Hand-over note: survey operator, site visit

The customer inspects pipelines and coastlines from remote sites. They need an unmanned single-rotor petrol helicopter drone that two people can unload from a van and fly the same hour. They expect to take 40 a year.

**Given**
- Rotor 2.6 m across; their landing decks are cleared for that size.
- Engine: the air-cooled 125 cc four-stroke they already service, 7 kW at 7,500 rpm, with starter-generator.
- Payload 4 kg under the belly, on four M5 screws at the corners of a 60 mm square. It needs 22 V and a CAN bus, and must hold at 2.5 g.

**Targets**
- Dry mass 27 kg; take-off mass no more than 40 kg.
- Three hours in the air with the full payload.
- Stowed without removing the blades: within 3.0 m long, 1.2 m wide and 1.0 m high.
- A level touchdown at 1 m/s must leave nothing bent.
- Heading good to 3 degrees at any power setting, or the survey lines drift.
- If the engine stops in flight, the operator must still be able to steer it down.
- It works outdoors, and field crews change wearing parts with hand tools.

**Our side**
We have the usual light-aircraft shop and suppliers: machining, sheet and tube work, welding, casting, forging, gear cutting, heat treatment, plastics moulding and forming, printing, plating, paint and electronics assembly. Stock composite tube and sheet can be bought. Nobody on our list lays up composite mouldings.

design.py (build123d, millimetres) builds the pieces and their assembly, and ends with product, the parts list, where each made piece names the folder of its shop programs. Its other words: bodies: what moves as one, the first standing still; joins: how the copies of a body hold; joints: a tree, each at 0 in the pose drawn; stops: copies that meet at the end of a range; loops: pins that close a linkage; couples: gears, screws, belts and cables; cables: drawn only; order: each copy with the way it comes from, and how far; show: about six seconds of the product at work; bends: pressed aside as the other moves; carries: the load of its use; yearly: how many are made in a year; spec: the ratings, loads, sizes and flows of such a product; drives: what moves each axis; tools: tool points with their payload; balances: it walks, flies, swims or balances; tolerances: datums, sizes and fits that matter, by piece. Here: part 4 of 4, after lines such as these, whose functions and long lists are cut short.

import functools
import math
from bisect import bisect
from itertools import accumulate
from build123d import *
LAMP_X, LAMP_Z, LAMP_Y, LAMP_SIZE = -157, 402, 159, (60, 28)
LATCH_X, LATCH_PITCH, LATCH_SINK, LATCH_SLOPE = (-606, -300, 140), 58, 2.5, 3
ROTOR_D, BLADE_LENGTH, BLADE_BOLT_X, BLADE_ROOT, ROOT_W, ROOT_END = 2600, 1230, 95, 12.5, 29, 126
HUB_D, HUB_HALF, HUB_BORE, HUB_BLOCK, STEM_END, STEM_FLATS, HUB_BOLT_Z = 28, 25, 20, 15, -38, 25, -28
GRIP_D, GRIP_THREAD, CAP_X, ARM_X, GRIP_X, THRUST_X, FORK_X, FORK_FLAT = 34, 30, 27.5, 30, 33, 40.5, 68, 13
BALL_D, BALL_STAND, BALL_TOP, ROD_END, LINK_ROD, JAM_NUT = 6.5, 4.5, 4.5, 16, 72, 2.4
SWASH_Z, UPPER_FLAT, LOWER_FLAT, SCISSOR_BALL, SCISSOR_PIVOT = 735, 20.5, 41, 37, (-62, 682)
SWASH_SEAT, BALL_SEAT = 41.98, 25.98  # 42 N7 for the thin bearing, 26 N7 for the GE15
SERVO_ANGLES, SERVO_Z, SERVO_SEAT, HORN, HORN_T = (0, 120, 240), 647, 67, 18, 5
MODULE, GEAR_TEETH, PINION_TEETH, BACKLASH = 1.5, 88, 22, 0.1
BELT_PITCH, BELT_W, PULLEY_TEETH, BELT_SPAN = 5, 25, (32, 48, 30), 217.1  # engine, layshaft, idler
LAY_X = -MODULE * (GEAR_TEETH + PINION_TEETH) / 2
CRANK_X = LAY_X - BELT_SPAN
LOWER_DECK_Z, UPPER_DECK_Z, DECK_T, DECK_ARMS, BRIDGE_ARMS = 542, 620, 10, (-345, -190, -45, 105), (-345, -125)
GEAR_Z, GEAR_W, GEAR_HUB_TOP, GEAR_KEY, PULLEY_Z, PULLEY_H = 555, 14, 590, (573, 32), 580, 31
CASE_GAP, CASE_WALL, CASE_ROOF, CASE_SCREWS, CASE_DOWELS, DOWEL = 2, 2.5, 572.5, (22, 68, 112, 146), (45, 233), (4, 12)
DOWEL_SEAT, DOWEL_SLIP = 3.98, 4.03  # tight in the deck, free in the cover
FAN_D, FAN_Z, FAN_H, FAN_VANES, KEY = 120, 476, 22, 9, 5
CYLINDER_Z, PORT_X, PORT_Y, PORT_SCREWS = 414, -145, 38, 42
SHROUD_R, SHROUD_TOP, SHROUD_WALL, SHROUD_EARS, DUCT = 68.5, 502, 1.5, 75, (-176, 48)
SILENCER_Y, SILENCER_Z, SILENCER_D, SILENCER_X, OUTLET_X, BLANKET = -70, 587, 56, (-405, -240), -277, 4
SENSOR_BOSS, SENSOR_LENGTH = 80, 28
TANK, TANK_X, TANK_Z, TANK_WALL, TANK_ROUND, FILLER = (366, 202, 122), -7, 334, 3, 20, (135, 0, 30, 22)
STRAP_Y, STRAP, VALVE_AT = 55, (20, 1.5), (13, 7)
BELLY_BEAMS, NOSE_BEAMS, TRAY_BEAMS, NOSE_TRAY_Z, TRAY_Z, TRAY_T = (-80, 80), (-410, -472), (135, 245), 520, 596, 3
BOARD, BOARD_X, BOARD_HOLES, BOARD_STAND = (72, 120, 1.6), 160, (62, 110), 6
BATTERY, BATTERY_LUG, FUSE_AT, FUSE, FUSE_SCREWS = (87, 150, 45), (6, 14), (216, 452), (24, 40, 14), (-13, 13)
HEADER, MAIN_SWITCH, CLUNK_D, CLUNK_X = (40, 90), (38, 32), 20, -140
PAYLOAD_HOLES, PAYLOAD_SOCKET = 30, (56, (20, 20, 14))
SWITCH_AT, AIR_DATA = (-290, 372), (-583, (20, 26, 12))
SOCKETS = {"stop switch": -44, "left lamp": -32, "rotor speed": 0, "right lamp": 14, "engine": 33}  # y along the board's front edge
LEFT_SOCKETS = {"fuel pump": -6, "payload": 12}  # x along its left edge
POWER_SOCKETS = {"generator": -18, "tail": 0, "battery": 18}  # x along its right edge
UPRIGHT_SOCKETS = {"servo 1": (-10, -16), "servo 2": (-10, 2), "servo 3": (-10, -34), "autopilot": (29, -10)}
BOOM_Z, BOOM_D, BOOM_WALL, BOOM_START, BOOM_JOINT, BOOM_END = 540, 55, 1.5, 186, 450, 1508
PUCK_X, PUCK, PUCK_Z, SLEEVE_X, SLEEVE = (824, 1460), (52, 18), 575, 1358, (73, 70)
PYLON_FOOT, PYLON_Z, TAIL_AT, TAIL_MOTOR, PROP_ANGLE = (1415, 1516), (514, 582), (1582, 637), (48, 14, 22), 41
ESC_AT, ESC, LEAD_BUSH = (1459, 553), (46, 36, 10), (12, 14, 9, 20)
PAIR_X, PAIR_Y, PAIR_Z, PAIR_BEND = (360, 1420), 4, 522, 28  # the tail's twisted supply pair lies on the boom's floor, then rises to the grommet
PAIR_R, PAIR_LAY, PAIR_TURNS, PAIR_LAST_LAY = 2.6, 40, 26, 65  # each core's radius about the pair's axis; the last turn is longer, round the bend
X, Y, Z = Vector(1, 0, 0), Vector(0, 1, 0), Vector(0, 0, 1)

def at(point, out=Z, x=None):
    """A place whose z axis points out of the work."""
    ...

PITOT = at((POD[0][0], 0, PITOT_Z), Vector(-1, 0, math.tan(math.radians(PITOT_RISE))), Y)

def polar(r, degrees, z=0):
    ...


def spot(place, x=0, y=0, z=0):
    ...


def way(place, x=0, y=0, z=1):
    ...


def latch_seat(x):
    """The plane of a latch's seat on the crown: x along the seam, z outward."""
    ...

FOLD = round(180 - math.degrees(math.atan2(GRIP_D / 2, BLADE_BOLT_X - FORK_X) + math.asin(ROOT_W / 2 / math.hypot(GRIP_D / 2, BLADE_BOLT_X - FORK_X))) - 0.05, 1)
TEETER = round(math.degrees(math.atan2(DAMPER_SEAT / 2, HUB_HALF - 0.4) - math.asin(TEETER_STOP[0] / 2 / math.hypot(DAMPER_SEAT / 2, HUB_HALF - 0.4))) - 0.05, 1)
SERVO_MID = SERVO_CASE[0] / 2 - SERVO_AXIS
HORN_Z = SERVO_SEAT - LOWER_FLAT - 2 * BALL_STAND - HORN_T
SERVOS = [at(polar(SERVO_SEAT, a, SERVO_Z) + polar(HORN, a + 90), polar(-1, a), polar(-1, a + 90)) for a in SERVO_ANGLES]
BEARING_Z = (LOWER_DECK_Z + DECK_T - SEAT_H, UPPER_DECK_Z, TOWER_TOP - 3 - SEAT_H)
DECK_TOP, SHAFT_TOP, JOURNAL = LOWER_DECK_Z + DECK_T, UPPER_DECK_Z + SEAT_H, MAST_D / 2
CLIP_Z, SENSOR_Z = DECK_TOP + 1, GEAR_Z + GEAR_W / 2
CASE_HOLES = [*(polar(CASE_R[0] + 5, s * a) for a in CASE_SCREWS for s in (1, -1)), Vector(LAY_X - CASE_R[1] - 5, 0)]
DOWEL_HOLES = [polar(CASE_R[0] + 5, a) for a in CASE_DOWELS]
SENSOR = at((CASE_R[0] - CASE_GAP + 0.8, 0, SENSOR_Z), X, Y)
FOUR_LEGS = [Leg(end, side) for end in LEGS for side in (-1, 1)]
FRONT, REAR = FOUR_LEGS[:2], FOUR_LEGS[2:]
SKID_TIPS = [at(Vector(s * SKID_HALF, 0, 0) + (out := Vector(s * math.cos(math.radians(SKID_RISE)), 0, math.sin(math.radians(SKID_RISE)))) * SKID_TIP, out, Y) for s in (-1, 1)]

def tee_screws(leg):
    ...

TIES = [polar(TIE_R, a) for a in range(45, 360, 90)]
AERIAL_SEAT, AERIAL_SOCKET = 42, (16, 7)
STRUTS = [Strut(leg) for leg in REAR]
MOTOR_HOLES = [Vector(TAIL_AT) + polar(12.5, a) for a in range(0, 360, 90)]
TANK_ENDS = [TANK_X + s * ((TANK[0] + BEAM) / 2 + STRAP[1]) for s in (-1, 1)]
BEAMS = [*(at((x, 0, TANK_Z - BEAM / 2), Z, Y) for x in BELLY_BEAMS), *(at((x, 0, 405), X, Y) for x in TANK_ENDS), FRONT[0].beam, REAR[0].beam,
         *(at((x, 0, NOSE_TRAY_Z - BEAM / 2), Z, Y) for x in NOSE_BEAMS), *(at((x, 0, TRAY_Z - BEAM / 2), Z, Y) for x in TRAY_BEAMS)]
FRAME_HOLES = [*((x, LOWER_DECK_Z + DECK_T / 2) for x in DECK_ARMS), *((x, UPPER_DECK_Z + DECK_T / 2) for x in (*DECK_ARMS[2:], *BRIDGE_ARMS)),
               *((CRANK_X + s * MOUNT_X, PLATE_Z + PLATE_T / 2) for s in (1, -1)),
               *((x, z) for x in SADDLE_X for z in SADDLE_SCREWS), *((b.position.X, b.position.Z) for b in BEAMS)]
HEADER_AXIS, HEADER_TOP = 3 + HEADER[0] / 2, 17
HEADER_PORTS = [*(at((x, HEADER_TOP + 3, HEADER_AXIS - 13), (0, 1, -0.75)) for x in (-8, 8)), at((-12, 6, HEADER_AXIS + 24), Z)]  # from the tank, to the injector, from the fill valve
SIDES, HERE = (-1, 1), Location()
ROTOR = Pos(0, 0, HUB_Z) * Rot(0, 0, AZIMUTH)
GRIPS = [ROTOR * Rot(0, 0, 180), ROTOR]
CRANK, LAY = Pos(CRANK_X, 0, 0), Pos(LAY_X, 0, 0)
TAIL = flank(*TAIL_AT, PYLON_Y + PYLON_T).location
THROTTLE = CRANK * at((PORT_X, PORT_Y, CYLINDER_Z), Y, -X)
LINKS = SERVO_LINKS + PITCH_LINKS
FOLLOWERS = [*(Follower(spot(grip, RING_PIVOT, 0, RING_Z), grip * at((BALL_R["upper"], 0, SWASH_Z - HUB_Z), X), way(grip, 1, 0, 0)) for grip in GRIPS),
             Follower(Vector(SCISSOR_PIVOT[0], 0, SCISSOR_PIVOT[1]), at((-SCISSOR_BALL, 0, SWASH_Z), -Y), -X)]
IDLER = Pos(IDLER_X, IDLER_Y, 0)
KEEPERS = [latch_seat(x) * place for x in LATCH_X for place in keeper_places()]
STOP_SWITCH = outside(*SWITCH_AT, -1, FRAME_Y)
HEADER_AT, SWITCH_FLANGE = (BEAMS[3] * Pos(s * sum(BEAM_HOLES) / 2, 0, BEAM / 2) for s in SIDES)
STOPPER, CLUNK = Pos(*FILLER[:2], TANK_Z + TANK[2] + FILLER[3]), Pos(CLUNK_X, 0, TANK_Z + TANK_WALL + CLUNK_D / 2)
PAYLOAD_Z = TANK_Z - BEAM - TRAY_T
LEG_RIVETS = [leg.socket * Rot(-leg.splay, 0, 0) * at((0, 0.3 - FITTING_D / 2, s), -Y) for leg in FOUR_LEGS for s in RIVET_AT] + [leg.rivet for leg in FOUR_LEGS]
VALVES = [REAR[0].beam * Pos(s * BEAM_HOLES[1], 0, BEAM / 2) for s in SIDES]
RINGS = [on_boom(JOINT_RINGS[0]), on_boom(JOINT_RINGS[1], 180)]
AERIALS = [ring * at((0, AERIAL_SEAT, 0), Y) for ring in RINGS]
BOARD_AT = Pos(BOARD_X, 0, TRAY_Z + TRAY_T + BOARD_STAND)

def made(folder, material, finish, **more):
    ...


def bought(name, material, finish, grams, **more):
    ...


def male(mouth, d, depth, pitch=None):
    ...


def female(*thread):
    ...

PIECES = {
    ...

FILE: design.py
    "Tower screw": {"bought": "ISO4762 M4x60 with thread lock"},
    "Shaft bearing inner": {"bought": "BEARING 6902"},
    "Shaft bearing outer": {"bought": "BEARING 6902"},
    "Rotor speed sensor": bought("Hall gear tooth sensor 5 V, oil-tight, body M8, rotor speed encoder", "stainless steel 304", "stainless steel", 12, threads=[male(Pos(0, 0, SENSOR_LENGTH), 8, SENSOR_LENGTH)]),
    "Sensor nut": {"bought": "ISO4035 M8 with thread lock"},
    "Servo mount": made("servo_mount", "aluminium 6061-T6", "#cfc9a0 anodised aluminium"),
    "Mount screw": {"bought": "ISO4762 M4x14 with thread lock"},
    "Servo case": bought("sealed brushless servo 24 V (18 to 32 V) 75 W, steel gears, 6 N m stall, 0.13 s for 60 degrees, magnetic position encoder", "aluminium", "black paint", 150),
    "Servo output": bought("sealed brushless servo 24 V (18 to 32 V) 75 W, steel gears, 6 N m stall, 0.13 s for 60 degrees, magnetic position encoder", "steel", "aluminium", 10, threads=[female(Pos(HORN, 0, HORN_Z + HORN_T), 3, HORN_T)]),
    "Servo screw": {"bought": "ISO7380 M3x10 with thread lock"},
    "Swash ball": bought("spherical plain bearing GE15, PTFE lined", "steel", "chrome", 12),
    "Swash socket": bought("spherical plain bearing GE15, PTFE lined", "steel", "blackened steel", 13),
    "Upper swash ring": made("upper_swash_ring", "aluminium 7075-T6", "#cfc9a0 anodised aluminium"),
    "Lower swash ring": made("lower_swash_ring", "aluminium 7075-T6", "#cfc9a0 anodised aluminium"),
    "Swash bearing inner": bought("thin section bearing 30 x 42 x 7, radial, 2.9 kN, clearance C3", "steel", "steel", 9),
    "Swash bearing outer": bought("thin section bearing 30 x 42 x 7, radial, 2.9 kN, clearance C3", "steel", "steel", 16),
    "Swash circlip": bought("lugless snap ring SW 30 for a shaft, section 2.3 x 1.5, groove 29", "spring steel", "blackened steel", 2.5, flexible=True),
    "Swash snap ring": bought("lugless snap ring SB 42 for a bore, section 2.3 x 1.5, groove 43.2", "spring steel", "blackened steel", 3.2, flexible=True),
    "Rod end": bought("rod end M3 with a necked ball 9 long, bore 3, 2 kN", "steel", "#cfc9a0 anodised aluminium", 2.5, threads=[female(at((ROD_END, 0, 0), X), 3, 9)]),
    "Rod end ball": bought("rod end M3 with a necked ball 9 long, bore 3, 2 kN", "steel", "chrome", 1),
    "Link screw": {"bought": "ISO7380 M3x14 with thread lock"},
    "Jam nut": {"bought": "ISO4032 M3"},
    "Link rod": {"bought": "ROD M3x72"},
    "Scissor post": made("scissor_post", "aluminium 6061-T6", "#cfc9a0 anodised aluminium"),
    "Post screw": {"bought": "ISO7380 M4x16 with thread lock"},
    "Follower ring": made("follower_ring", "aluminium 7075-T6", "#cfc9a0 anodised aluminium"),
    "Ring pin": bought("heavy spring pin ISO 8752, 3 x 22", "spring steel", "blackened steel", 0.7),
    "Follower arm": made("follower_arm", "aluminium 7075-T6", "#cfc9a0 anodised aluminium"),
    "Follower fork": made("follower_fork", "aluminium 7075-T6", "#cfc9a0 anodised aluminium"),
    "Pivot pin": bought("centre-grooved pin ISO 8743 3 x 14", "steel", "steel", 0.8),
    "Knee pin": bought("centre-grooved pin ISO 8743 3 x 20", "steel", "steel", 1.1),
    "Fork stud": {"bought": "ROD M3x16"},
    "Hub": made("hub", "aluminium 7075-T6", "#cfc9a0 anodised aluminium"),
    "Hub bolt": bought("shoulder screw 6 x 25, M5, ISO 7379, 12.9", "alloy steel", "blackened steel", 9.5, threads=[male(Pos(0, 0, -STEM_FLATS), 5, 9.5)]),
    "Hub bolt washer": {"bought": "ISO7089 M6"},
    "Hub nut washer": {"bought": "ISO7089 M5"},
    "Hub nut": {"bought": "ISO7040 M5"},
    "Spindle": made("spindle", "alloy steel 42CrMo4", "steel"),
    "Teeter pin": made("teeter_pin", "alloy steel 42CrMo4", "steel"),
    "Teeter bush": bought("wrapped composite bush 8 x 10 x 6, PTFE lined", "bronze", "brass", 1.3),
    "Teeter washer": bought("large washer ISO 7093 M4", "steel", "zinc steel", 0.8),
    "Teeter screw": {"bought": "ISO7380 M4x6 with thread lock"},
    "Head damper": bought("rubber damper bush 14.5 x 24 x 7, 60 Shore A", "rubber NBR", "black rubber", 2.4),
    "Teeter stop": bought("wrapped bronze bush 15 x 17 x 12", "bronze", "brass", 5),
    "Grip cap": made("grip_cap", "aluminium 7075-T6", "#cfc9a0 anodised aluminium", threads=[male(Pos(0, 0, THRUST_X), GRIP_THREAD, THRUST_X - GRIP_X, 1)]),
    "Blade grip": made("blade_grip", "aluminium 7075-T6", "#cfc9a0 anodised aluminium", threads=[female(at((GRIP_X, 0, 0), -X), GRIP_THREAD, THRUST_X + 2 - GRIP_X, 1)]),
    "Pitch arm": made("pitch_arm", "aluminium 7075-T6", "#e2dfcf anodised aluminium"),
    "Cap lock screw": {"bought": "ISO4026 M3x10 with thread lock"},
    "Grip bearing inner": bought("hardened inner ring IR 12 x 15 x 12.5", "bearing steel 100Cr6", "ground steel", 6),
    "Grip bearing outer": bought("drawn cup needle bearing HK1512, 15 x 21 x 12", "case-hardened sheet steel", "bright steel", 11),
    "Thrust housing race": bought("thrust ball bearing 51102, 15 x 28 x 9", "bearing steel 100Cr6", "ground steel", 8.6),
    "Thrust balls": bought("thrust ball bearing 51102, 15 x 28 x 9", "bearing steel 100Cr6 balls in a pressed steel cage", "bright steel", 6),
    "Thrust shaft race": bought("thrust ball bearing 51102, 15 x 28 x 9", "bearing steel 100Cr6", "ground steel", 8.9),
    "Thrust shim": bought("shim ring DIN 988 12 x 18 x 1", "steel", "steel", 1.1),
    "Spindle washer": bought("hardened washer DIN 6340 M6, 17 x 3", "steel", "blackened steel", 4.6),
    "Spindle bolt": {"bought": "ISO7380 M6x12 with thread lock"},
    "Main blade": made("main_blade", "aluminium 7075-T6", "#26211d anodised aluminium"),
    "Upper blade skin": made("upper_blade_skin", "aluminium 6061-T6", "#26211d paint"),
    "Lower blade skin": made("lower_blade_skin", "aluminium 6061-T6", "#26211d paint"),
    "Blade core": made("blade_core", "foam", "white plastic"),
    "Blade bolt": bought("button head blade bolt M6 x 35, class 10.9, plain shank 24", "steel", "blackened steel", 8.5, threads=[male(Pos(0, 0, -24), 6, 11)]),
    "Blade nut": {"bought": "ISO7040 M6"},
    "Front socket": made("front_socket", "aluminium 6061-T6", "#c9a227 anodised aluminium"),
    "Front leg": made("front_leg", "G10 laminate", "#d3d2b2 plastic"),
    "Front tee": made("front_tee", "aluminium 6061-T6", "#c9a227 anodised aluminium"),
    "Front brace": made("front_brace", "aluminium 6061-T6", "aluminium"),
    "Rear socket": made("rear_socket", "aluminium 6061-T6", "#c9a227 anodised aluminium"),
    "Rear leg": made("rear_leg", "G10 laminate", "#d3d2b2 plastic"),
    "Rear tee": made("rear_tee", "aluminium 6061-T6", "#c9a227 anodised aluminium"),
    "Rear brace": made("rear_brace", "aluminium 6061-T6", "aluminium"),
    "Socket screw": {"bought": "ISO7380 M6x12 with thread lock"},
    "Leg rivet": bought("blind rivet 4 x 10, dome, aluminium, grip 5 to 6.5", "aluminium AlMg3.5", "aluminium", 0.38, set=True),
    "Leg rivet mandrel": bought("blind rivet 4 x 10, dome, aluminium, grip 5 to 6.5", "mild steel", "zinc steel", 0.43),
    "Leg collar": made("leg_collar", "aluminium 6061-T6", "#c9a227 anodised aluminium"),
    "Collar screw": {"bought": "ISO4762 M4x18 with thread lock"},
    "Brace screw": {"bought": "ISO4762 M4x14 with thread lock"},
    "Left skid": made("left_skid", "aluminium 6061-T6", "aluminium"),
    "Right skid": made("right_skid", "aluminium 6061-T6", "aluminium"),
    "Skid plug": made("skid_plug", "aluminium 6061-T6", "aluminium"),
    "Tee screw": {"bought": "ISO7380 M3x16 with thread lock"},
    "Boom root": made("boom_root", "aluminium 6061-T6", "#1c1a18 paint"),
    "Boom": made("boom", "aluminium 6061-T6", "#1c1a18 paint"),
    "Boom spigot": made("boom_spigot", "aluminium 6061-T6", "aluminium"),
    "Boom plug": made("boom_plug", "PA12", "black plastic"),
    "Joint ring": made("joint_ring", "aluminium 6061-T6", "#c4bca8 anodised aluminium"),
    "Tie post": made("tie_post", "aluminium 6061-T6", "#c4bca8 anodised aluminium"),
    "Tie screw": {"bought": "ISO4762 M4x20 with thread lock"},
    "Whip aerial": bought("whip antenna 433 MHz, insulated foot with stud M6 and swivelling SMA socket", "rubber", "black rubber", 22, threads=[male(HERE, 6, 7)]),
    "Rod aerial": bought("glass fibre rod antenna 2.4 GHz, insulated foot with stud M6 and swivelling SMA socket", "glass fibre", "#c8c0a4 plastic", 55, threads=[male(HERE, 6, 7)]),
    "Strut band": made("strut_band", "aluminium 6061-T6", "#cfc9a0 anodised aluminium"),
    "Strut": made("strut", "aluminium 6061-T6", "#1c1a18 paint"),
    "Strut eye": made("strut_eye", "aluminium 6061-T6", "#c4bca8 anodised aluminium"),
    "Strut rivet": {"bought": "RIVET 3x12"},
    "Strut screw": {"bought": "ISO4762 M4x10 with thread lock"},
    "Puck saddle": made("puck_saddle", "PA12", "black plastic"),
    "Satellite receiver": bought("GNSS receiver puck 5 V, 52 x 18", "asa", "black plastic", 45),
    "Compass sleeve": made("compass_sleeve", "PA12", "black plastic"),
    "Compass": bought("potted three-axis magnetometer 5 V", "epoxy", "black plastic", 4),
    "Tail clamp": made("tail_clamp", "aluminium 6061-T6", "#cfc9a0 anodised aluminium"),
    "Clamp screw": {"bought": "ISO4762 M4x16 with thread lock"},
    "Tail pylon": made("tail_pylon", "aluminium 6061-T6", "#c2b884 anodised aluminium"),
    "Pylon screw": {"bought": "ISO4762 M4x16 with thread lock"},
    "Tail guard": made("tail_guard", "stainless steel 304", "stainless steel"),
    "Boom grommet": bought("flanged plain bush 12 x 14 x 9, flange 20, plastic", "filled pa6 with solid lubricant", "dark grey plastic", 0.77),
    "Tail speed controller": bought("potted brushless speed controller 25 V 60 A with cooling plate", "aluminium", "#d8d2c0 paint", 50),
    "Tail motor stator": bought("brushless outrunner motor 4120, 330 KV, 22 V 1000 W, speed sensed from its windings", "aluminium", "black paint", 170, threads=[female(at(p - Vector(TAIL_AT), -Z), 3, 6) for p in MOTOR_HOLES]),
    "Tail motor bell": bought("brushless outrunner motor 4120, 330 KV, 22 V 1000 W, speed sensed from its windings", "steel", "aluminium", 90, threads=[female(Pos(x, 0, sum(TAIL_MOTOR[1:])), 3, 5) for x in (-6, 6)]),
    "Motor screw": {"bought": "ISO4762 M3x20 with thread lock"},
    "Tail propeller": bought("carbon pusher propeller 20 x 6 inch", "carbon fibre", "#121010 plastic", 48),
    "Propeller screw": {"bought": "ISO4762 M3x12 with thread lock"},
    "Fuel tank": made("fuel_tank", "HDPE", "white plastic"),
    "Tank stopper": bought("expanding tank stopper for a 24 mm neck, with two tubes", "rubber NBR", "black rubber", 25),
    "Fuel clunk": bought("weighted fuel pick-up with a sintered filter, for 6 mm hose", "brass", "brass", 24),
    "Header tank": bought("header tank 80 ml with fuel pump 24 V 10 W 3 bar, filter and low level sensor, for petrol", "aluminium", "aluminium", 150),
    "Fill valve": bought("self-sealing petrol fill valve with lug, FKM seals, for 6 mm hose", "aluminium", "aluminium", 12),
    "Vent valve": bought("roll-over tank vent valve with lug, FKM seals, for 6 mm hose", "aluminium", "aluminium", 12),
    "Valve screw": {"bought": "ISO7380 M4x14 with thread lock"},
    "Tank strap": bought("webbing strap 20 mm, hook and loop", "fabric", "black plastic", 22, flexible=True),
    "Battery": bought("hard-case lithium battery 22.2 V 8 Ah with protection board and thermistor", "abs", "blue plastic", 1150),
    "Battery fuse": bought("sealed fuse holder with MIDI fuse 60 A 32 V", "pa6", "black plastic", 25),
    "Fuse screw": {"bought": "TAPPING 2.9x9.5"},
    "Battery strap": bought("webbing strap 20 mm, hook and loop, short", "fabric", "black plastic", 8, flexible=True),
    "Generator controller": bought("starter-generator controller and charger 25 V 36 A, started over its CAN bus", "aluminium", "aluminium", 170),
    "Engine controller": bought("engine control unit with ignition coil, 24 V 20 W", "aluminium", "dark grey paint", 160),
    "Unit screw": {"bought": "ISO7380 M3x5 with thread lock"},
    "Air data sensor": bought("pitot and static pressure sensor 5 V, on foam tape", "abs", "black plastic", 8),
    "Autopilot": bought("autopilot 5 V 3 W with damped gyros and accelerometers, on foam tape", "aluminium", "dark grey paint", 90),
    "Radio modem": bought("two-band radio modem 5 V 4 W with coaxial sockets, on foam tape", "aluminium", "aluminium", 60),
    "Power board": made("power_board", "FR4", "green plastic"),
    "Board standoff": bought("hexagon standoff M3 x 6, male and female, with thread lock", "brass", "brass", 1.3, threads=[male(HERE, 3, TRAY_T), female(Pos(0, 0, BOARD_STAND), 3, 5)]),
    "Board screw": {"bought": "ISO7380 M3x6 with thread lock"},
    "Stop switch": bought("miniature toggle switch 30 V 5 A, bush M6 x 0.75", "steel", "chrome", 5, threads=[male(Pos(0, 0, 8), 6, 8, 0.75)]),
    "Main switch": bought("battery isolator switch with key, 48 V 100 A, two M6 studs", "pa66", "#c0281e plastic", 90),
    "Flange screw": {"bought": "ISO7380 M4x14 with thread lock"},
    "Switch nut": bought("panel nut M6 x 0.75 with thread lock", "brass", "chrome", 0.5, threads=[female(Pos(0, 0, 2), 6, 2, 0.75)]),
    "Nose block": made("nose_block", "PA12", "#dbe7ea paint"),
    "Nose insert": {"bought": "INSERT M3x6"},
    "Nose screw": {"bought": "ISO7380 M3x8 with thread lock"},
    "Pitot holder": made("pitot_holder", "brass C360", "brass"),
    "Pitot tube": made("pitot_tube", "brass C260", "brass"),
    "Left shell": made("left_shell", "ASA", "#dbe7ea paint", inside="black paint"),
    "Right shell": made("right_shell", "ASA", "#dbe7ea paint", inside="black paint"),
    "Front shell post": made("front_shell_post", "aluminium 6061-T6", "#1b1b1d anodised aluminium"),
    "Rear shell post": made("rear_shell_post", "aluminium 6061-T6", "#1b1b1d anodised aluminium"),
    "Shell post screw": {"bought": "ISO7380 M4x10 with thread lock"},
    "Shell screw": {"bought": "ISO7380 M4x10 with nylon patch"},
    "Latch keeper": bought("low-profile rubber draw latch 74 x 21 with two keepers", "stainless steel 304", "stainless steel", 5),
    "Latch strap": bought("low-profile rubber draw latch 74 x 21 with two keepers", "rubber EPDM", "black rubber", 8),
    "Latch rivet": {"bought": "RIVET 3x3.5"},
    "Navigation lamp": bought("LED navigation lamp 5 V 1 W, oval, stud M10 x 1", "pc", "chrome", 14, threads=[male(HERE, 10, 9, 1)]),
    "Lamp nut": bought("panel nut M10 x 1 with thread lock", "brass", "chrome", 2, threads=[female(Pos(0, 0, 3), 10, 3, 1)]),
}


def named(piece, *numbers):
    return [f"{piece}-{k}" for k in numbers]


def every(piece, count):
    return named(piece, *range(1, count + 1))


def of(number, *pieces):
    return [f"{piece}-{number}" for piece in pieces]


def balls(*numbers):
    return named("Rod end ball", *numbers) + named("Link screw", *numbers)


def hinge(name, on, moves, point, axis, **more):
    return {"name": name, "type": "hinge", "on": on, "moves": moves, "at": Vector(point), "axis": Vector(axis), **more}


def put(copies, out=None, travel=30, **more):
    step = {"put": [copies] if isinstance(copies, str) else copies, **more}
    return {**step, "from": Vector(out), "travel": travel} if out is not None else step


def group(name, *steps):
    return {"group": name, "steps": list(steps)}


def screws(piece, places, first=1, travel=25):
    return [put(f"{piece}-{first + k}", way(place), travel) for k, place in enumerate(places)]


TWO, THREE = (1, 2), (1, 2, 3)
LINK_NAMES = ["servo link 1", "servo link 2", "servo link 3", "pitch link 1", "pitch link 2"]
FOLLOWER_NAMES = ["follower 1", "follower 2", "scissor"]
BODIES = {
    "frame": ["Side frame-1"],
    "crank": of(1, "Crankshaft", "Cooling impeller", "Crank key", "Clutch shoes", "Crank washer", "Crank nut", "Pilot bearing inner"),
    "clutch": of(1, "Clutch bell", "Clutch lining", "Pilot bearing outer", "Clutch shaft", "Drive pin", "Pulley key", "Engine pulley", "Shaft spacer") + named("Shaft bearing inner", 1, 2),
    # the freewheel is drawn locked, as under power; in autorotation the layshaft overruns its pulley
    "layshaft": of(1, "Layshaft", "Layshaft pulley", "Freewheel") + ["Shaft spacer-2"] + named("Shaft bearing inner", 3, 4),
    "idler": ["Idler roller-1"],
    "butterfly": ["Throttle butterfly-1"],
    "rotor": of(1, "Mast", "Main gear", "Gear key", "Mast circlip", "Mast shim", "Lift sleeve", "Hub", "Hub bolt", "Hub bolt washer", "Hub nut washer", "Hub nut", "Follower ring", "Ring pin") + named("Shaft bearing inner", 5, 6)
    + [c for k in TWO for c in of(k, "Teeter bush", "Head damper", "Pivot pin")],
    "spindle": ["Spindle-1", "Teeter pin-1", *(c for k in TWO for c in of(k, "Grip bearing inner", "Thrust shim", "Teeter stop", "Teeter washer", "Teeter screw", "Thrust shaft race", "Spindle washer", "Spindle bolt"))],
    **{f"grip {k}": of(k, "Blade grip", "Grip cap", "Pitch arm", "Cap lock screw", "Thrust housing race", "Blade bolt", "Blade nut") + named("Grip bearing outer", k, k + 2) + balls(5 + 2 * k) for k in TWO},
    **{f"blade {k}": of(k, "Main blade", "Blade core", "Upper blade skin", "Lower blade skin") for k in TWO},
    **{f"thrust cage {k}": [f"Thrust balls-{k}"] for k in TWO},
    "slider": ["Swash ball-1"],
    "upper swash": of(1, "Upper swash ring", "Swash socket", "Swash bearing inner", "Swash circlip") + balls(8, 10, 11, 12),
    "lower swash": of(1, "Lower swash ring", "Swash bearing outer", "Swash snap ring") + balls(2, 4, 6, 13),
    **{f"horn {k}": [f"Servo output-{k}", *balls(2 * k - 1)] for k in THREE},
    **{name: [f"Link rod-{k}", *named("Rod end", 2 * k - 1, 2 * k), *named("Jam nut", 2 * k - 1, 2 * k)] for k, name in enumerate(LINK_NAMES, 1)},
    **{f"{name} arm": of(k, "Follower arm", "Knee pin") for k, name in enumerate(FOLLOWER_NAMES, 1)},
    **{f"{name} fork": [*of(k, "Follower fork", "Fork stud"), *of(10 + k, "Rod end", "Jam nut")] for k, name in enumerate(FOLLOWER_NAMES, 1)},
    "tail rotor": ["Tail motor bell-1", "Tail propeller-1", *every("Propeller screw", 2)],
}
SPAN = [way(grip, 1, 0, 0) for grip in GRIPS]
ACROSS, MAST_AT = way(ROTOR, 0, 1, 0), (0, 0, SWASH_Z)
JOINTS = [
    hinge("main rotor", "frame", "rotor", (0, 0, BEARING_Z[2]), Z),
    hinge("layshaft", "frame", "layshaft", (LAY_X, 0, PULLEY_Z), Z),
    hinge("clutch", "frame", "clutch", (CRANK_X, 0, PULLEY_Z), Z),
    hinge("crank", "frame", "crank", (CRANK_X, 0, CYLINDER_Z), Z),
    hinge("idler", "frame", "idler", spot(IDLER, z=PULLEY_Z + PULLEY_H / 2), Z),
    hinge("throttle", "frame", "butterfly", spot(THROTTLE, z=22), way(THROTTLE, 1, 0, 0), range=[0, 75]),
    hinge("teeter", "rotor", "spindle", ROTOR.position, ACROSS, range=[-TEETER, TEETER], holds_by=["Head damper-1", "Spindle-1"]),
    *(hinge(f"blade pitch {k}", "spindle", f"grip {k}", spot(GRIPS[k - 1], THRUST_X), SPAN[k - 1]) for k in TWO),
    *(hinge(f"thrust cage {k}", f"grip {k}", f"thrust cage {k}", spot(GRIPS[k - 1], THRUST_X), SPAN[k - 1], slack=True) for k in TWO),
    *(hinge(f"blade lag {k}", f"grip {k}", f"blade {k}", spot(GRIPS[k - 1], BLADE_BOLT_X), Z, range=[-FOLD, FOLD], holds_by=of(k, "Blade grip", "Main blade")) for k in TWO),
    # of this stroke the autopilot uses -4 to 5, for -3 to 14 degrees of pitch at three quarters of the radius
    {"name": "collective", "type": "slide", "on": "rotor", "moves": "slider", "at": MAST_AT, "axis": Z, "range": [-10, 10]},
    # the servos could tilt it further; the autopilot's mixer keeps them within this range
    {"name": "cyclic", "type": "ball", "on": "slider", "moves": "upper swash", "at": MAST_AT, "axis": Z, "range": [-8, 8]},
    hinge("swash bearing", "upper swash", "lower swash", MAST_AT, Z),
    *(hinge(f"servo {k}", "frame", f"horn {k}", SERVOS[k - 1].position, way(SERVOS[k - 1]), range=[-40, 40]) for k in THREE),
    *({"name": name, "type": "ball", "on": on, "moves": name, "at": a.position, "axis": (b.position - a.position).normalized()}
      for name, on, (a, b) in zip(LINK_NAMES, ["horn 1", "horn 2", "horn 3", "grip 1", "grip 2"], LINKS)),
    *(hinge(f"{name} pivot", on, f"{name} arm", f.pivot, f.axis) for name, on, f in zip(FOLLOWER_NAMES, ["rotor", "rotor", "frame"], FOLLOWERS)),
    *(hinge(f"{name} knee", f"{name} arm", f"{name} fork", f.knee, f.axis) for name, f in zip(FOLLOWER_NAMES, FOLLOWERS)),
    hinge("tail rotor", "frame", "tail rotor", spot(TAIL, z=TAIL_MOTOR[1]), -Y),
]
LOOPS = [
    *({"type": "ball", "between": [name, ring], "at": b.position, "axis": way(b)} for name, ring, (a, b) in zip(LINK_NAMES, ["lower swash"] * 3 + ["upper swash"] * 2, LINKS)),
    *({"type": "ball", "between": [f"{name} fork", ring], "at": f.ball.position, "axis": way(f.ball)} for name, ring, f in zip(FOLLOWER_NAMES, ["upper swash"] * 2 + ["lower swash"], FOLLOWERS)),
]
ENDS = [(f"{end} {{}}-{k}", leg) for end, pair in (("Front", FRONT), ("Rear", REAR)) for k, leg in enumerate(pair, 1)]
JOINS = [
    *([c, "Lower deck-1", "press"] for c in named("Shaft bearing outer", 1, 3, 5)), ["Pilot bearing outer-1", "Clutch bell-1", "press"],
    *([f"Shaft bearing inner-{2 * k + j}", shaft, "press"] for k, shaft in enumerate(["Clutch shaft-1", "Layshaft-1", "Mast-1"]) for j in TWO),
    ["Freewheel-1", "Layshaft-1", "press"], ["Freewheel-1", "Layshaft pulley-1", "press"],  # the pulley is shrunk on warm, with retaining compound
    ["Layshaft seal-1", "Gear cover-1", "press"], *([c, "Lower deck-1", "press"] for c in every("Cover dowel", 2) + every("Case end cap", 2)), ["Silencer blanket-1", "Silencer-1", "tie"],
    # spring pins, grooved pins and wrapped bushes are sold oversize, and drawn as they sit
    ["Drive pin-1", "Clutch shaft-1", "press"], ["Ring pin-1", "Mast-1", "press"], *([c, "Hub-1", "press"] for c in every("Teeter bush", 2)),
    *([c, "Spindle-1", "glue"] for c in ("Teeter pin-1", *every("Teeter stop", 2))),  # retaining compound
    ["Clutch lining-1", "Clutch bell-1", "glue"], ["Air filter-1", "Throttle body-1", "clamp"],
    ["Swash socket-1", "Upper swash ring-1", "press"],  # to its shoulder, with retaining compound
    ["Swash bearing inner-1", "Upper swash ring-1", "press"], ["Swash bearing outer-1", "Lower swash ring-1", "press"],
    *([f"Pivot pin-{k}", lug, "press"] for k, lug in enumerate(["Follower ring-1", "Follower ring-1", "Scissor post-1"], 1)),
    *([*of(k, "Knee pin", "Follower arm"), "press"] for k in THREE),
    *([*of(k, skin, under), "glue"] for k in TWO for skin in ("Upper blade skin", "Lower blade skin") for under in ("Main blade", "Blade core")),  # epoxy film, cured in a press
    *([*of(k, *pair), how] for k in TWO for *pair, how in (("Grip bearing outer", "Grip cap", "press"), ("Puck saddle", "Satellite receiver", "glue"))),
    *([f"Grip bearing outer-{k + 2}", f"Blade grip-{k}", "press"] for k in TWO),
    *([f"Head damper-{k}", "Hub-1", "press"] for k in TWO),
    *([name.format("leg"), name.format(fitting), "glue"] for name, leg in ENDS for fitting in ("socket", "tee")),
    *([*of(k, "Leg rivet mandrel", "Leg rivet"), "press"] for k in range(1, len(LEG_RIVETS) + 1)),  # the set rivet grips its stem
    *([f"Leg collar-{k}", name.format("leg"), "clamp"] for k, (name, leg) in enumerate(ENDS + ENDS[2:], 1)),
    *([f"Skid plug-{k}", "Left skid-1" if k < 3 else "Right skid-1", "glue"] for k in range(1, 5)),
    *([f"Strut eye-{k}", f"Strut-{(k + 1) // 2}", "glue"] for k in range(1, 5)),
    *([c, "Boom root-1", "glue"] for c in ("Boom spigot-1", "Joint ring-1")),
    *([c, "Boom-1", "glue"] for c in ("Joint ring-2", "Strut band-1", "Compass sleeve-1", "Boom plug-1", "Boom grommet-1", *every("Puck saddle", 2))),
    *([c, "Boom-1", "clamp"] for c in every("Tail clamp", 2)), *([c, "Boom root-1", "clamp"] for c in every("Boom cap", 2)),
    ["Compass-1", "Compass sleeve-1", "glue"], ["Tail guard-1", "Tail pylon-1", "glue"], ["Tail speed controller-1", "Tail pylon-1", "glue"],
    ["Tank stopper-1", "Fuel tank-1", "press"], ["Fuel clunk-1", "Fuel tank-1", "rests"], *([c, "Payload plate-1", "press"] for c in every("Payload nut", 4)),
    # the straps shut with hook and loop
    *([c, "Fuel tank-1", "tie"] for c in every("Tank strap", 2)), *([c, held, "tie"] for c in every("Battery strap", 2) for held in ("Battery-1", "Boom saddle-2")),
    ["Air data sensor-1", "Nose tray-1", "glue"], ["Autopilot-1", "Avionics tray-1", "glue"], ["Radio modem-1", "Avionics tray-1", "glue"],  # foam tape
    ["Navigation lamp-1", "Left shell-1", "glue"], ["Navigation lamp-2", "Right shell-1", "glue"],  # bedded in sealant
    *([c, "Nose block-1", "press"] for c in every("Nose insert", 2)),  # knurled, and pressed in hot
    ["Pitot holder-1", "Nose block-1", "glue"], ["Pitot tube-1", "Pitot holder-1", "solder"],
]


def bearing(name, k):
    return [f"{name} outer-{k}", f"{name} inner-{k}"]


def frame_screws(side, *indices):
    return put(named("Frame screw", *(1 + k + len(FRAME_HOLES) * (side > 0) for k in indices)), side * Y, 20)


def side_frame(k, side):
    return group(f"side {k}", put(f"Side frame-{k}"), put(of(k, "Front socket", "Rear socket", "Front shell post", "Rear shell post"), side * Y),
                 put(named("Socket screw", 2 * k - 1, 2 * k, 2 * k + 3, 2 * k + 4) + named("Shell post screw", k, k + 2), -side * Y, 20),
                 *([put("Stop switch-1", Y), put("Switch nut-1", -Y)] if side < 0 else []),
                 put(named("Cable comb", 2 * k - 1, 2 * k), -side * Y), put(named("Comb screw", *range(4 * k - 3, 4 * k + 1)), side * Y, 15))


def grip_steps(k):
    """The cups are pressed in on the bench; the spindle's bolt goes in through the fork, and the cap's lock screw last."""
    out = SPAN[k - 1]
    return [group(f"cap {k}", put(f"Grip cap-{k}"), put(f"Grip bearing outer-{k}", -out)),
            group(f"grip {k}", put(f"Blade grip-{k}"), put(f"Spindle washer-{k}", -out, 40), put(f"Grip bearing outer-{k + 2}", -out, 40)),
            put(f"Teeter stop-{k}", out, 50), put(f"@cap {k}", out, 40), put(f"Pitch arm-{k}", out, 80), put(of(k, "Thrust housing race", "Thrust balls", "Thrust shaft race"), out),
            put(f"Thrust shim-{k}", out), put(f"Grip bearing inner-{k}", out), put(f"@grip {k}", out, 40), put(f"Spindle bolt-{k}", out, 60), put(f"Cap lock screw-{k}", way(GRIPS[k - 1], 0, 1, 0), 15)]


def rod_end_steps(k, out):
    return [put(f"Jam nut-{k}", out, 15), put([f"Rod end-{k}", f"Rod end ball-{k}"], out, 15)]


def link_steps(k):
    a, b = LINKS[k - 1]
    along = (a.position - b.position).normalized()
    return [group(f"link {k}", put(f"Link rod-{k}"), *rod_end_steps(2 * k - 1, along), *rod_end_steps(2 * k, -along)), put(f"@link {k}", way(a), 60), put(f"Link screw-{2 * k - 1}", way(a), 25)]


def follower_steps(k):
    f = FOLLOWERS[k - 1]
    down, out = way(f.fork, 1, 0, 0), way(f.arm, 1, 0, 0)
    return [group(f"follower {k}", put(f"Follower fork-{k}"), put(f"Fork stud-{k}", down), *rod_end_steps(10 + k, down), put(f"Follower arm-{k}", -down), put(f"Knee pin-{k}", f.axis)),
            put(f"@follower {k}", way(f.ball) if k < 3 else out, 40), put(f"Link screw-{10 + k}", way(f.ball), 25)]


def leg_steps(k):
    name, leg = ENDS[k - 1]
    return [group(f"leg {k}", put(name.format("leg")), *([put(f"Leg collar-{k + 2}", leg.axis, 60)] if k > 2 else []), put(f"Leg collar-{k}", -leg.axis, 130), put(name.format("tee"), -leg.axis, 40)),
            put(f"@leg {k}", -leg.axis, 40), *(put(of(j, "Leg rivet", "Leg rivet mandrel"), -way(leg.tube, 0, 1, 0), 12) for j in (2 * k - 1, 2 * k, 8 + k)),
            put(name.format("brace"), leg.fore(), 12), put(of(k, "Collar screw", "Brace screw"), leg.fore(), 20)]


def skid_steps(k, name):
    return [group(name, put(f"{name}-1"), *screws("Skid plug", SKID_TIPS, 2 * k - 1)), put(f"@{name}", -FRONT[k - 1].axis, 15),
            *(step for j in (k, k + 2) for step in screws("Tee screw", tee_screws(FOUR_LEGS[j - 1]), 2 * j - 1, 20))]


def strut_steps(k):
    strut = STRUTS[k - 1]
    return [group(f"strut {k}", put(f"Strut-{k}"), put(f"Strut eye-{2 * k - 1}", -strut.axis), put(f"Strut eye-{2 * k}", strut.axis), put(f"Strut rivet-{k}", way(strut.rivet), 15)),
            put(f"@strut {k}", way(strut.screws[0]) + way(strut.screws[1]), 20), put(f"Collar screw-{k + 4}", way(strut.screws[0]), 20), put(f"Strut screw-{k}", way(strut.screws[1]), 20)]


def shell_steps(k, name):
    """The keepers are riveted on the bench, where a dolly reaches the inside."""
    side = SIDES[k - 1]
    keepers = [put(f"{piece}-{j}", way(KEEPERS[j - 1]), 10) for j in range(k, len(KEEPERS) + 1, 2) for piece in ("Latch keeper", "Latch rivet")]
    return [group(name, put(f"{name}-1"), *keepers, put(f"Navigation lamp-{k}", side * Y), put(f"Lamp nut-{k}", -side * Y)), put(f"@{name}", side * Y, 140), put(named("Shell screw", k, k + 2), side * Y, 20)]


ORDER = [
    # the reduction is built between its two decks; at each pressing an anvil comes up through the lower one, under the shaft and its inner ring
    put("Lower deck-1"), *(put(bearing("Shaft bearing", k), Z) for k in (1, 3, 5)),
    put(every("Cover dowel", 2) + every("Deck pillar", 2), Z), put(named("Pillar screw", 1, 2), -Z), put("Layshaft-1", Z), put("Mast shim-1", Z),
    group("mast", put("Mast-1"), put("Gear key-1", way(ROTOR, 1, 0, 0), 10), put("Main gear-1", -Z, 60), put("Mast circlip-1", -Z, 15), put("Lift sleeve-1", Z, 240)), put("@mast", Z, 90),
    put("Gear cover-1", Z, 280), put(every("Cover screw", len(CASE_HOLES)), -Z), put("Layshaft seal-1", Z, 60), put("Case neck-1", Z, 250),
    put("Oil plug-1", Z), put("Rotor speed sensor-1", X), put("Sensor nut-1", X),
    group("freewheel", put("Layshaft pulley-1"), put("Freewheel-1", Z)), put("@freewheel", Z, 60),
    group("clutch shaft", put("Clutch shaft-1"), put("Pulley key-1", X, 10), put("Engine pulley-1", Z, 60)), put("@clutch shaft", Z, 40),
    put(every("Shaft spacer", 2), Z), *(put(bearing("Shaft bearing", k), Z) for k in (2, 4)),
    group("idler", put("Idler post-1"), put(["Idler stud-1", "Idler roller-1"], Z)), put("@idler", Y), put("Idler screw-1", -Z),
    # with the idler slid in, the belt has 5 mm of slack: over the engine pulley's flange first, then down on to the layshaft's pulley
    put("Timing belt-1", in_place="wound"), put("Belt bridge-1", Z), put(named("Pillar screw", 3, 4), Z),
    group("bell", put("Clutch bell-1"), put("Clutch lining-1", -Z), put(bearing("Pilot bearing", 1), -Z)), put("@bell", -Z), put("Drive pin-1", Y),
    *(group(f"servo {k}", put(f"Servo mount-{k}"), put(of(k, "Servo case", "Servo output"), Z), put(named("Servo screw", *range(4 * k - 3, 4 * k + 1)), way(SERVOS[k - 1])),
            *link_steps(k)) for k in THREE),
    put(bearing("Shaft bearing", 6), Z, 140),  # pressed on to the mast; upper deck and tower pass over it
    group("upper deck", put("Upper deck-1"), put("Scissor post-1", Z), put(every("Post screw", 2), -Z), *(put(f"@servo {k}", Z) for k in THREE), put(every("Mount screw", 6), Z)),
    put("@upper deck", Z, 220), put("Mast tower-1", Z, 200), put(every("Tower screw", 4), Z, 70), put(every("Case end cap", 2), -Z, 10),
    # the engine comes up into the clutch bell; its own screws and those of its plate are tightened once the pilot bearing has centred it
    group("engine", put(["Engine-1", "Crankshaft-1"]), put("Engine plate-1", Z, 60), put(every("Engine screw", 4), -Z, 40), put("Crank key-1", X, 8),
          put("Cooling impeller-1", Z, 50), put("Cooling shroud-1", Z, 80), put(every("Shroud screw", 3), Z), put("Clutch shoes-1", Z), put("Crank washer-1", Z), put("Crank nut-1", Z),
          put(["Throttle body-1", "Throttle butterfly-1"], Y), put(named("Port screw", 3, 4), Y), put("Air filter-1", Y)),
    side_frame(1, -1), side_frame(2, 1), put("@side 2", Y), frame_screws(1, *range(8)), put("Battery fuse-1", -Y), put(every("Fuse screw", 2), Y, 15),
    group("silencer", put("Silencer-1"), put("Silencer blanket-1", in_place="wound")),
    put("@engine", -Z, 200), frame_screws(1, 8, 9), put("@silencer", -Y, 120), put("Silencer screw-1", -Z), put(named("Port screw", 1, 2), -Y, 80),
    group("tank beam", put("Cross beam-4"), put(of(1, "Header tank", "Main switch"), X, 15), put(every("Flange screw", 4), X, 15)), put("@tank beam", -Y, 240),
    put(every("Boom saddle", 2) + named("Cross beam", 1, 2, 3, *range(5, len(BEAMS) + 1)), -Y, 220), frame_screws(1, *range(10, len(FRAME_HOLES))),
    group("tank", put("Fuel tank-1"), put("Fuel clunk-1", path=[(FILLER[0] - CLUNK_X, 0, 20), (0, 0, 220)]), put("Tank stopper-1", Z, 20)), put("@tank", -Y, 230), put("@side 1", -Y, 50), frame_screws(-1, *range(len(FRAME_HOLES))),
    group("payload", put("Payload plate-1"), put(every("Payload nut", 4), Z), put("Payload socket-1", -Z), put(every("Payload socket screw", 2), -Z)),
    put(every("Tank strap", 2), in_place="wound"), put("@payload", -Z), put(every("Payload screw", 4), -Z),
    *(step for k in range(1, 5) for step in leg_steps(k)), *skid_steps(1, "Left skid"), *skid_steps(2, "Right skid"),
    put(of(1, "Fill valve", "Vent valve"), way(VALVES[0]), 15), *screws("Valve screw", VALVES, travel=15),
    # swashplate and head
    group("lower swash", put("Lower swash ring-1"), put(bearing("Swash bearing", 1), Z), put("Swash snap ring-1", Z, 10)),
    group("swashplate", put("Upper swash ring-1"), put(["Swash socket-1", "Swash ball-1"], Z), *follower_steps(1), *follower_steps(2), put("@lower swash", -Z), put("Swash circlip-1", -Z, 10)),
    put("@swashplate", Z, 120), put("Follower ring-1", Z, 50), put("Ring pin-1", ACROSS), *follower_steps(3),
    *(put(f"Pivot pin-{k}", f.axis, 16) for k, f in enumerate(FOLLOWERS, 1)),
    group("head", put("Hub-1"), *(put(f"Teeter bush-{k}", ACROSS * s) for k, s in zip(TWO, SIDES)), put("Spindle-1", SPAN[0], 100),
          put("Teeter pin-1", ACROSS, 35), *(put(f"Teeter washer-{k}", ACROSS * s) for k, s in zip(TWO, SIDES)),
          *(put(f"Teeter screw-{k}", ACROSS * s) for k, s in zip(TWO, SIDES)), *(put(f"Head damper-{k}", SPAN[k - 1], 60) for k in TWO), *grip_steps(1), *grip_steps(2)),
    put("@head", Z, 40), put("Hub bolt washer-1", ACROSS, 10), put("Hub bolt-1", ACROSS, 40), put("Hub nut washer-1", -ACROSS, 10), put("Hub nut-1", -ACROSS, 15),
    *link_steps(4), *link_steps(5), *(put(f"Link screw-{2 * k}", way(b), 25) for k, (a, b) in enumerate(LINKS, 1)),

    # boom and tail
    group("boom root", put("Boom root-1"), put("Joint ring-1", X, 60), put("Boom spigot-1", X, 50), put(every("Tie post", 4), X), put(every("Tie screw", 4), -X)),
    put("@boom root", X, 200), put(every("Boom cap", 2), Z), put(every("Boom cap screw", 4), Z, 35),
    group("compass", put("Compass sleeve-1"), put("Compass-1", path=[(0, 0, -20), (60, 0, -20)])),
    group("pylon", put("Tail pylon-1"), put("Tail guard-1", -Z, 20), put("Tail speed controller-1", -Y), put(["Tail motor stator-1", "Tail motor bell-1"], -Y), put(every("Motor screw", 4), Y)),
    group("tail", put("Boom-1"), put("Joint ring-2", -X, 60), put("Strut band-1", X, 620), put("@compass", X, 200), put("Tail clamp-1", X, 110), put("Tail clamp-2", X), put(every("Clamp screw", 2), Z),
          put("Boom grommet-1", -Y, 12), put(every("Puck saddle", 2), Z), put(every("Satellite receiver", 2), Z), put("@pylon", -Y), put(every("Pylon screw", 4), -Y), put("Boom plug-1", X)),
    put("@tail", X, 60), *(put(f"Tie screw-{k}", path=[X * 25, X * 25 + way(RINGS[1], *p) * 2]) for k, p in enumerate(TIES, 5)), put("Whip aerial-1", Z, 15), put("Rod aerial-1", -Z, 15),
    *strut_steps(1), *strut_steps(2),
    # fuel, electrics, nose and shell
    put("Battery-1", X, 120), put(every("Battery strap", 2), in_place="wound"),
    put("Avionics tray-1", Z), group("nose", put("Nose block-1"), put(every("Nose insert", 2), Z), group("pitot", put("Pitot holder-1"), put("Pitot tube-1", way(PITOT))), put("@pitot", way(PITOT), 60),
                                     put("Nose tray-1", Z), put(every("Nose screw", 2), Z)),
    put("@nose", Z), put(every("Tray screw", 8), Z), put(of(1, "Generator controller", "Engine controller", "Air data sensor", "Autopilot", "Radio modem"), Z), put(every("Unit screw", 4), Z),
    put(every("Board standoff", 4), Z), put("Power board-1", Z), put(every("Board screw", 4), Z),
    *shell_steps(1, "Left shell"), *shell_steps(2, "Right shell"),
    *(put(f"Latch strap-{k}", way(latch_seat(x)), 20) for k, x in enumerate(LATCH_X, 1)),
    put("Tail propeller-1", -Y), put(every("Propeller screw", 2), -Y),
    *(step for k in TWO for step in (group(f"blade {k}", put(f"Main blade-{k}"), put(f"Lower blade skin-{k}", -Z), put(f"Blade core-{k}", Z), put(f"Upper blade skin-{k}", Z)),
                                     put(f"@blade {k}", SPAN[k - 1], 60), put(f"Blade bolt-{k}", Z, 40), put(f"Blade nut-{k}", -Z, 15))),
]


def cable(d, finish, *corners):
    """Straight runs between the corners, with bends of 3.6 diameters."""
    corners = [Vector(c) for c in corners]
    runs = [b - a for a, b in zip(corners, corners[1:])]
    points = [["frame", corners[0], runs[0].normalized()]]
    for corner, a, b in zip(corners[1:], runs, runs[1:]):
        cut = 3.6 * d * math.tan(math.radians(a.get_angle(b)) / 2)
        points += [["frame", corner + run.normalized() * s * cut, run.normalized()] for run, s in ((a, -1), (b, 1))]
    return {"d": d, "finish": finish, "through": [*points, ["frame", corners[-1], runs[-1].normalized()]]}


BOARD_TOP = BOARD_AT.position.Z + BOARD[2]
PLUG_Z, UNIT_Z = BOARD_TOP + 3.5, NOSE_TRAY_Z + TRAY_T + 11
LOOM, HOSE = "black rubber", "#d8b840 plastic"


def from_front(name, d, *corners):
    return cable(d, LOOM, (BOARD_X - BOARD[0] / 2, SOCKETS[name], PLUG_Z), (104, SOCKETS[name], PLUG_Z), *corners)


def from_side(name, pole, y, *corners):
    """One core of 6 mm2 from a power socket; pole is 1 for plus and -1 for minus. A corner of two numbers keeps the pin's x."""
    x = BOARD_X + POWER_SOCKETS[name] + pole * 3.6
    return cable(5, "red rubber" if pole > 0 else LOOM, (x, BOARD[1] / 2, PLUG_Z), (x, y, PLUG_Z), *((x, *corner)[-3:] for corner in corners))


def from_left(name, d, z, *corners):
    x = BOARD_X + LEFT_SOCKETS[name]
    return cable(d, LOOM, (x, -BOARD[1] / 2, PLUG_Z), (x, -95, PLUG_Z), (x, -95, z), *corners)


def from_top(name, d, z, *corners):
    x, y = UPRIGHT_SOCKETS[name]
    return cable(d, LOOM, (BOARD_X + x, y, BOARD_TOP), (BOARD_X + x, y, z), *corners)


def to_servo(k, *corners):
    return from_top(f"servo {k}", 3, SERVO_Z, *corners, *(spot(SERVOS[k - 1], SERVO_MID, 0, z) for z in (-44, -30)))


def to_lamp(name, s):
    return from_front(name, 2.5, (56, s * 92, 588), (-120, s * 92, 588), (-120, s * 128, 588), (LAMP_X, s * 128, LAMP_Z), (LAMP_X, s * (LAMP_Y - 9), LAMP_Z))


def twisted(pole, *corners):
    """One core of the twisted pair whose axis runs through the corners, at each quarter turn."""
    with BuildLine() as axis:
        FilletPolyline(*corners, radius=PAIR_BEND)
    line, lays, points = axis.wire(), [PAIR_LAY] * 4 * PAIR_TURNS + [PAIR_LAST_LAY] * 4, []
    for k, lay in enumerate(lays, 1):
        along = (PAIR_LAY + sum(lays[:k])) / 4 / line.length  # the first quarter turn is twice as long, to ease the twist in
        place = at(line @ along, line % along, -Z) * Rot(0, 0, 90 * k)
        points.append(["frame", spot(place, y=pole * PAIR_R), way(place, -pole * math.tau * PAIR_R, 0, lay).normalized()])
    return points


def to_tail(pole):
    """Plus and minus are twisted together in the boom, so that their fields cancel at the compass."""
    mouth, y, end = -8 + pole * 3.5, PAIR_Y + pole * PAIR_R, Vector(ESC_AT[0], -40, BOOM_Z + 1)
    lead = from_side("tail", pole, 96, (96, 548), (mouth, 548), (240, mouth, 537), (300, y, 531), (PAIR_X[0] - 20, y, PAIR_Z), (PAIR_X[0], y, PAIR_Z))
    lead["through"] += [*twisted(pole, *((x, PAIR_Y, PAIR_Z) for x in PAIR_X), (end.X, PAIR_Y, end.Z), end), ["frame", end + X * pole * PAIR_R, -Y]]
    return lead


def port(place, out=25):
    """A hose's last corner, and its end."""
    return spot(place, z=out), place.position


def valve_port(k):
    return VALVES[k] * at((VALVE_AT[0], 20, VALVE_AT[1]), Y)


def along_boom(y, z, x, top):
    return cable(3, LOOM, (252, y + 16, 610), (264, y + 16, 610), (264, y + 16, 578), (166, y + 16, 578), (166, y, z), (x - 30, y, z), (x, 0, z), (x, 0, top))


GAP_X = TANK_ENDS[1] - 1  # between the tank and the battery
HEADER_HOSES = [HEADER_AT * p for p in HEADER_PORTS]

# Rails; a power lead is a single silicone core, any other is one sheath with all its cores; each ends in a latching plug at the board
#   22.2 V bus, 58 A peak: the generator (36 A) through its controller, and the battery through its 60 A fuse and the main switch; with that switch off and the engine still, all is dead
#   22.2 V, 31 A (45 peak): the tail's speed controller, over a twisted pair, and through it the tail motor; three transistors on the board switch it
#   22.2 V, 3.3 A each, behind three 5 A fuses: the swashplate servos; the servo's own encoder closes its loop, the autopilot's pulse comes through the board
#   22.2 V behind a 3 A fuse and the stop switch: engine controller (ignition, injector, throttle servo), fuel pump, and the gates of the tail's transistors
#       the engine controller commands the starter over CAN, so the stop cuts engine, starter and tail, and leaves servos and autopilot alive for autorotation; the autopilot stops the engine by radio
#   22.2 V behind a 3 A fuse, with CAN: the payload socket
#   5 V, 3 A, from a converter with its own 2 A fuse: autopilot (which reads the bus voltage), modem, satellite receivers, compass; lamps and rotor speed sensor each behind a fuse
#       the air data sensor hangs on the engine controller's bus
CABLES = [
    cable(5, "red rubber", (FUSE_AT[0], BATTERY[1] / 2, 492), (FUSE_AT[0], 98, 492), (FUSE_AT[0], 98, FUSE_AT[1] + FUSE[1] / 2)),
    cable(5, "red rubber", (FUSE_AT[0], 98, FUSE_AT[1] - FUSE[1] / 2), (FUSE_AT[0], 98, 405), spot(SWITCH_FLANGE, MAIN_SWITCH[0] / 2, 0, FUSE_AT[0] - SWITCH_FLANGE.position.X)),
    from_side("battery", 1, 96, (96, 560), (GAP_X, 74, 520), (GAP_X, 74, 450), spot(SWITCH_FLANGE, 0, MAIN_SWITCH[0] / 2, 12)),
    from_side("battery", -1, 96, (96, 575), (98, 548), (252, 98, 548), (252, 98, 470), (252, BATTERY[1] / 2, 470)),
    *(from_side("generator", pole, y := 95 + pole * 3.5, (-372, y, PLUG_Z), (-372, 10 + pole * 10, UNIT_Z + 4), (-415, 10 + pole * 10, UNIT_Z + 4)) for pole in (1, -1)),
    cable(9, LOOM, spot(CRANK, *polar(50, 135, 368)), (-388, 57, 368), (-388, 57, UNIT_Z), (-424, 28, UNIT_Z)),
    cable(3, LOOM, (-497, 0, UNIT_Z), (-465, 0, UNIT_Z)),
    # the pair is laced at both ends of its twist, and bedded on the boom's floor under the compass in neutral-cure silicone before the boom's plug goes in
    to_tail(1), to_tail(-1),
    cable(2, LOOM, (BOARD_X, BOARD[1] / 2 - 8, PLUG_Z + 4), (BOARD_X, 101, PLUG_Z + 4), (BOARD_X, 101, 542), (BOARD_X, -8, 542), (300, -8, 525), (ESC_AT[0] - 60, -8, 525), (ESC_AT[0], -16, BOOM_Z - 3.5), (ESC_AT[0], -40, BOOM_Z - 3.5)),
    cable(7, LOOM, (1482.5, -46, 567.8), (1500, -46, 578), (1524, -56, 592), (1563, -56, 623)),
    to_servo(1), to_servo(2, (60, 80, SERVO_Z), (-22, 112, SERVO_Z)), to_servo(3, (60, -80, SERVO_Z), (-10, -112, SERVO_Z)),
    from_top("autopilot", 4, 640, (222, 26, 640), (222, 26, 621)), cable(3, LOOM, (228, 12, 608), (228, -12, 608)),
    along_boom(4, 548, PUCK_X[0], PUCK_Z), along_boom(9, 544, SLEEVE_X, BOOM_Z + 29), along_boom(14, 549, PUCK_X[1], PUCK_Z),
    cable(2.5, "blue plastic", (252, -24, 607), (290, -24, 600), (330, 0, 580), *port(AERIALS[0] * at((0, *AERIAL_SOCKET), Y), 15)),
    cable(2.5, LOOM, (252, -48, 607), (290, -48, 600), (318, -42, 520), (340, 0, 491), spot(AERIALS[1], 0, *AERIAL_SOCKET)),
    from_front("stop switch", 3, (66, -86, 602), (-212, -86, 602), (-212, -80, SWITCH_AT[1]), (SWITCH_AT[0], -80, SWITCH_AT[1]), spot(STOP_SWITCH, z=-11)),
    to_lamp("left lamp", -1), to_lamp("right lamp", 1),
    from_left("fuel pump", 3, 570, (GAP_X, -78, 540), (GAP_X, -78, 450), spot(HEADER_AT, -14, HEADER_TOP, HEADER_AXIS)),
    from_left("payload", 4, 570, (GAP_X, -92, 540), (GAP_X, -92, 445), (197, -92, 422), (197, -92, 345), (165, -30, PAYLOAD_Z - 5), (110, 0, PAYLOAD_Z - 7), (PAYLOAD_SOCKET[0] + PAYLOAD_SOCKET[1][0] / 2, 0, PAYLOAD_Z - 7)),
    cable(3, LOOM, (BOARD_X - BOARD[0] / 2, 0, PLUG_Z), (110, 0, PLUG_Z), (110, 0, SENSOR_Z), spot(SENSOR, z=SENSOR_LENGTH)),
    from_front("engine", 5, (70, 76, 604), (-385, 76, 604), (-470, 52, 560), (-510, 52, UNIT_Z), (-510, 25, UNIT_Z)),
    cable(5, "red rubber", (-510, -25, UNIT_Z), (-510, -54, UNIT_Z), (-510, -54, 465), (-490, 0, 465), (CRANK_X - 160.5, 0, 465)),
    cable(4, LOOM, (-550, 25, UNIT_Z), (-550, 52, UNIT_Z), (-550, 58, 420), spot(THROTTLE, 54, 6, 20)),
    cable(3, LOOM, (-550, -25, UNIT_Z), (-550, -54, UNIT_Z), (-550, -15, CYLINDER_Z), (CRANK_X - 186, -15, CYLINDER_Z)),
    cable(3, LOOM, (-573, 6, 529), (-563, 6, 529)),
    # fuel: clunk, stopper, header tank, injector; the fill valve feeds the header tank, and the tank breathes through the vent valve
    cable(6, HOSE, spot(STOPPER, z=-12), spot(STOPPER, z=-50), spot(CLUNK, 50), spot(CLUNK, CLUNK_D / 2 - 6)),
    cable(6, HOSE, spot(STOPPER, 0, -20, 8), spot(STOPPER, 0, -63, 8), (GAP_X, -63, STOPPER.position.Z + 8), *port(HEADER_HOSES[0], 28)),
    cable(6, HOSE, *port(HEADER_HOSES[1], 28)[::-1], (GAP_X, -47, 477), (GAP_X, 40, 477), (GAP_X, 40, 566), (140, 78, 576), (40, 78, 576), (0, 78, 568), (-392, 78, 568), spot(THROTTLE, -54, 0, 34), spot(THROTTLE, -30, 0, 22)),
    cable(6, HOSE, valve_port(0).position, spot(valve_port(0), z=42.6), HEADER_HOSES[2].position),
    cable(6, HOSE, spot(STOPPER, 0, 20, 8), spot(STOPPER, 0, 84, 8), (FILLER[0], 84, 564), (238, 86, 564), (238, 86, 440), *port(valve_port(1))),
    cable(4, "clear", spot(PITOT, z=-40), spot(PITOT, z=-75), (-574, -48, 470), (AIR_DATA[0], -48, 529), (AIR_DATA[0], -13, 529)),
]

RATIO = GEAR_TEETH / PINION_TEETH * PULLEY_TEETH[1] / PULLEY_TEETH[0]
product = {
    "name": "Helicopter drone",
    "yearly": 40,
    "pieces": PIECES,
    "bodies": BODIES,
    "joins": JOINS,
    "joints": JOINTS,
    "stops": [{"joint": f"blade lag {k}", "at": s * FOLD, "between": of(k, "Main blade", "Blade grip")} for k in TWO for s in SIDES]
    + [{"joint": "teeter", "at": s * TEETER, "between": ["Teeter stop-1", "Hub-1"]} for s in SIDES],
    "loops": LOOPS,
    "couples": [{"follows": "layshaft", "drive": "main rotor", "ratio": -GEAR_TEETH / PINION_TEETH, "between": ["Layshaft-1", "Main gear-1"]},
                {"follows": "clutch", "drive": "layshaft", "between": ["Engine pulley-1", "Layshaft pulley-1"], "belt": "Timing belt-1"},
                {"follows": "idler", "drive": "clutch", "between": ["Idler roller-1", "Engine pulley-1"], "belt": "Timing belt-1"},
                # a centrifugal clutch: open at idle, shut at working speed
                {"follows": "crank", "drive": "clutch", "between": ["Clutch shoes-1", "Clutch lining-1"], "friction": True, "ratio": 1}],
    "bends": [[f"Head damper-{k}", "Spindle-1"] for k in TWO],
    "drives": [{"joint": "main rotor", "by": ["Engine-1", "Crankshaft-1"], "rated": 40, "peak": 51, "speed": 7500 / RATIO * 6},
               # the tail holds 51 N m with 32 N, at 4,900 rpm and 0.76 N m; it has 49 N at its top speed
               {"joint": "tail rotor", "by": ["Tail motor stator-1", "Tail motor bell-1"], "rated": 0.9, "peak": 1.3, "speed": 36000},
               *({"joint": f"servo {k}", "by": of(k, "Servo case", "Servo output"), "rated": 2, "peak": 6, "speed": 460} for k in THREE),
               {"joint": "throttle", "by": ["Throttle body-1", "Throttle butterfly-1"], "rated": 0.2, "peak": 0.5, "speed": 300}],
    "tools": [{"on": "Payload plate-1", "at": [0, PAYLOAD_HOLES, PAYLOAD_Z], "payload_kg": 4}],
    "carries": [{"on": ["Payload plate-1"], "newtons": 100}],  # 4 kg at 2.5 g
    "balances": True,
    # dowel holes and seats are cut in one set-up on each piece, which keeps the mast square to its gear
    "tolerances": {name: {"general": "ISO 2768-mK", "features": [{"at": p + Z * z, "d": d, "size": "H7", "position": 0.025} for p in DOWEL_HOLES]}
                   for name, z, d in (("Lower deck", DECK_T / 2, DOWEL_SEAT), ("Gear cover", DECK_TOP + DOWEL[1] / 2, DOWEL_SLIP))}
    # the swashplate's seats are drawn at the middle of N7
    | {name: {"general": "ISO 2768-mK", "features": [{"at": Z * z, "d": d, "size": "JS7"}]}
       for name, z, d in (("Lower swash ring", -13.5, SWASH_SEAT), ("Upper swash ring", 0, BALL_SEAT))},
    "cables": CABLES,
    "order": ORDER,
    "show": [{"move": {"throttle": 30, "main rotor": 180, "tail rotor": 520}, "seconds": 1.5},
             {"move": {"throttle": 65, "main rotor": 720, "tail rotor": 2090, "servo 1": 15, "servo 2": 15, "servo 3": 15}, "seconds": 2, "steady": True},
             {"move": {"main rotor": 1260, "tail rotor": 3650, "servo 1": 28, "servo 2": 4, "servo 3": 4}, "seconds": 1.5, "steady": True},
             {"move": {"throttle": 20, "main rotor": 1800, "tail rotor": 5220, "servo 1": -13, "servo 2": -13, "servo 3": -13}, "seconds": 1.5, "steady": True}],
    "spec": {"size": [None, None, 850], "grams": 27000, "volts": 22.2, "use": "aircraft, outdoor", "rpm": 7500, "hot": {"Silencer-1": 350},
             # a blade's pull at 1,300 rpm, the rotor's greatest thrust, and the engine's torque at the mast
             "loads": [{"on": "Main blade-2", "newtons": 4700, "way": SPAN[1], "at": spot(ROTOR, ROOT_END)}, {"on": "Hub-1", "newtons": 640, "way": Z}, {"joint": "main rotor", "newton_metres": 51}],
             "flows": [{"of": "air", "in": spot(THROTTLE, z=33), "out": spot(THROTTLE, z=-10), "open": {"throttle": 75}, "bore": 14},
                       {"of": "air", "in": spot(CRANK, 0, 43, SHROUD_TOP - 1), "out": spot(CRANK, -110, 0, FAN_Z), "bore": 8},
                       {"of": "exhaust gas", "in": spot(CRANK, PORT_X, 8 - PORT_Y, CYLINDER_Z), "out": (OUTLET_X, -130, SILENCER_Z), "bore": 15}]},
}
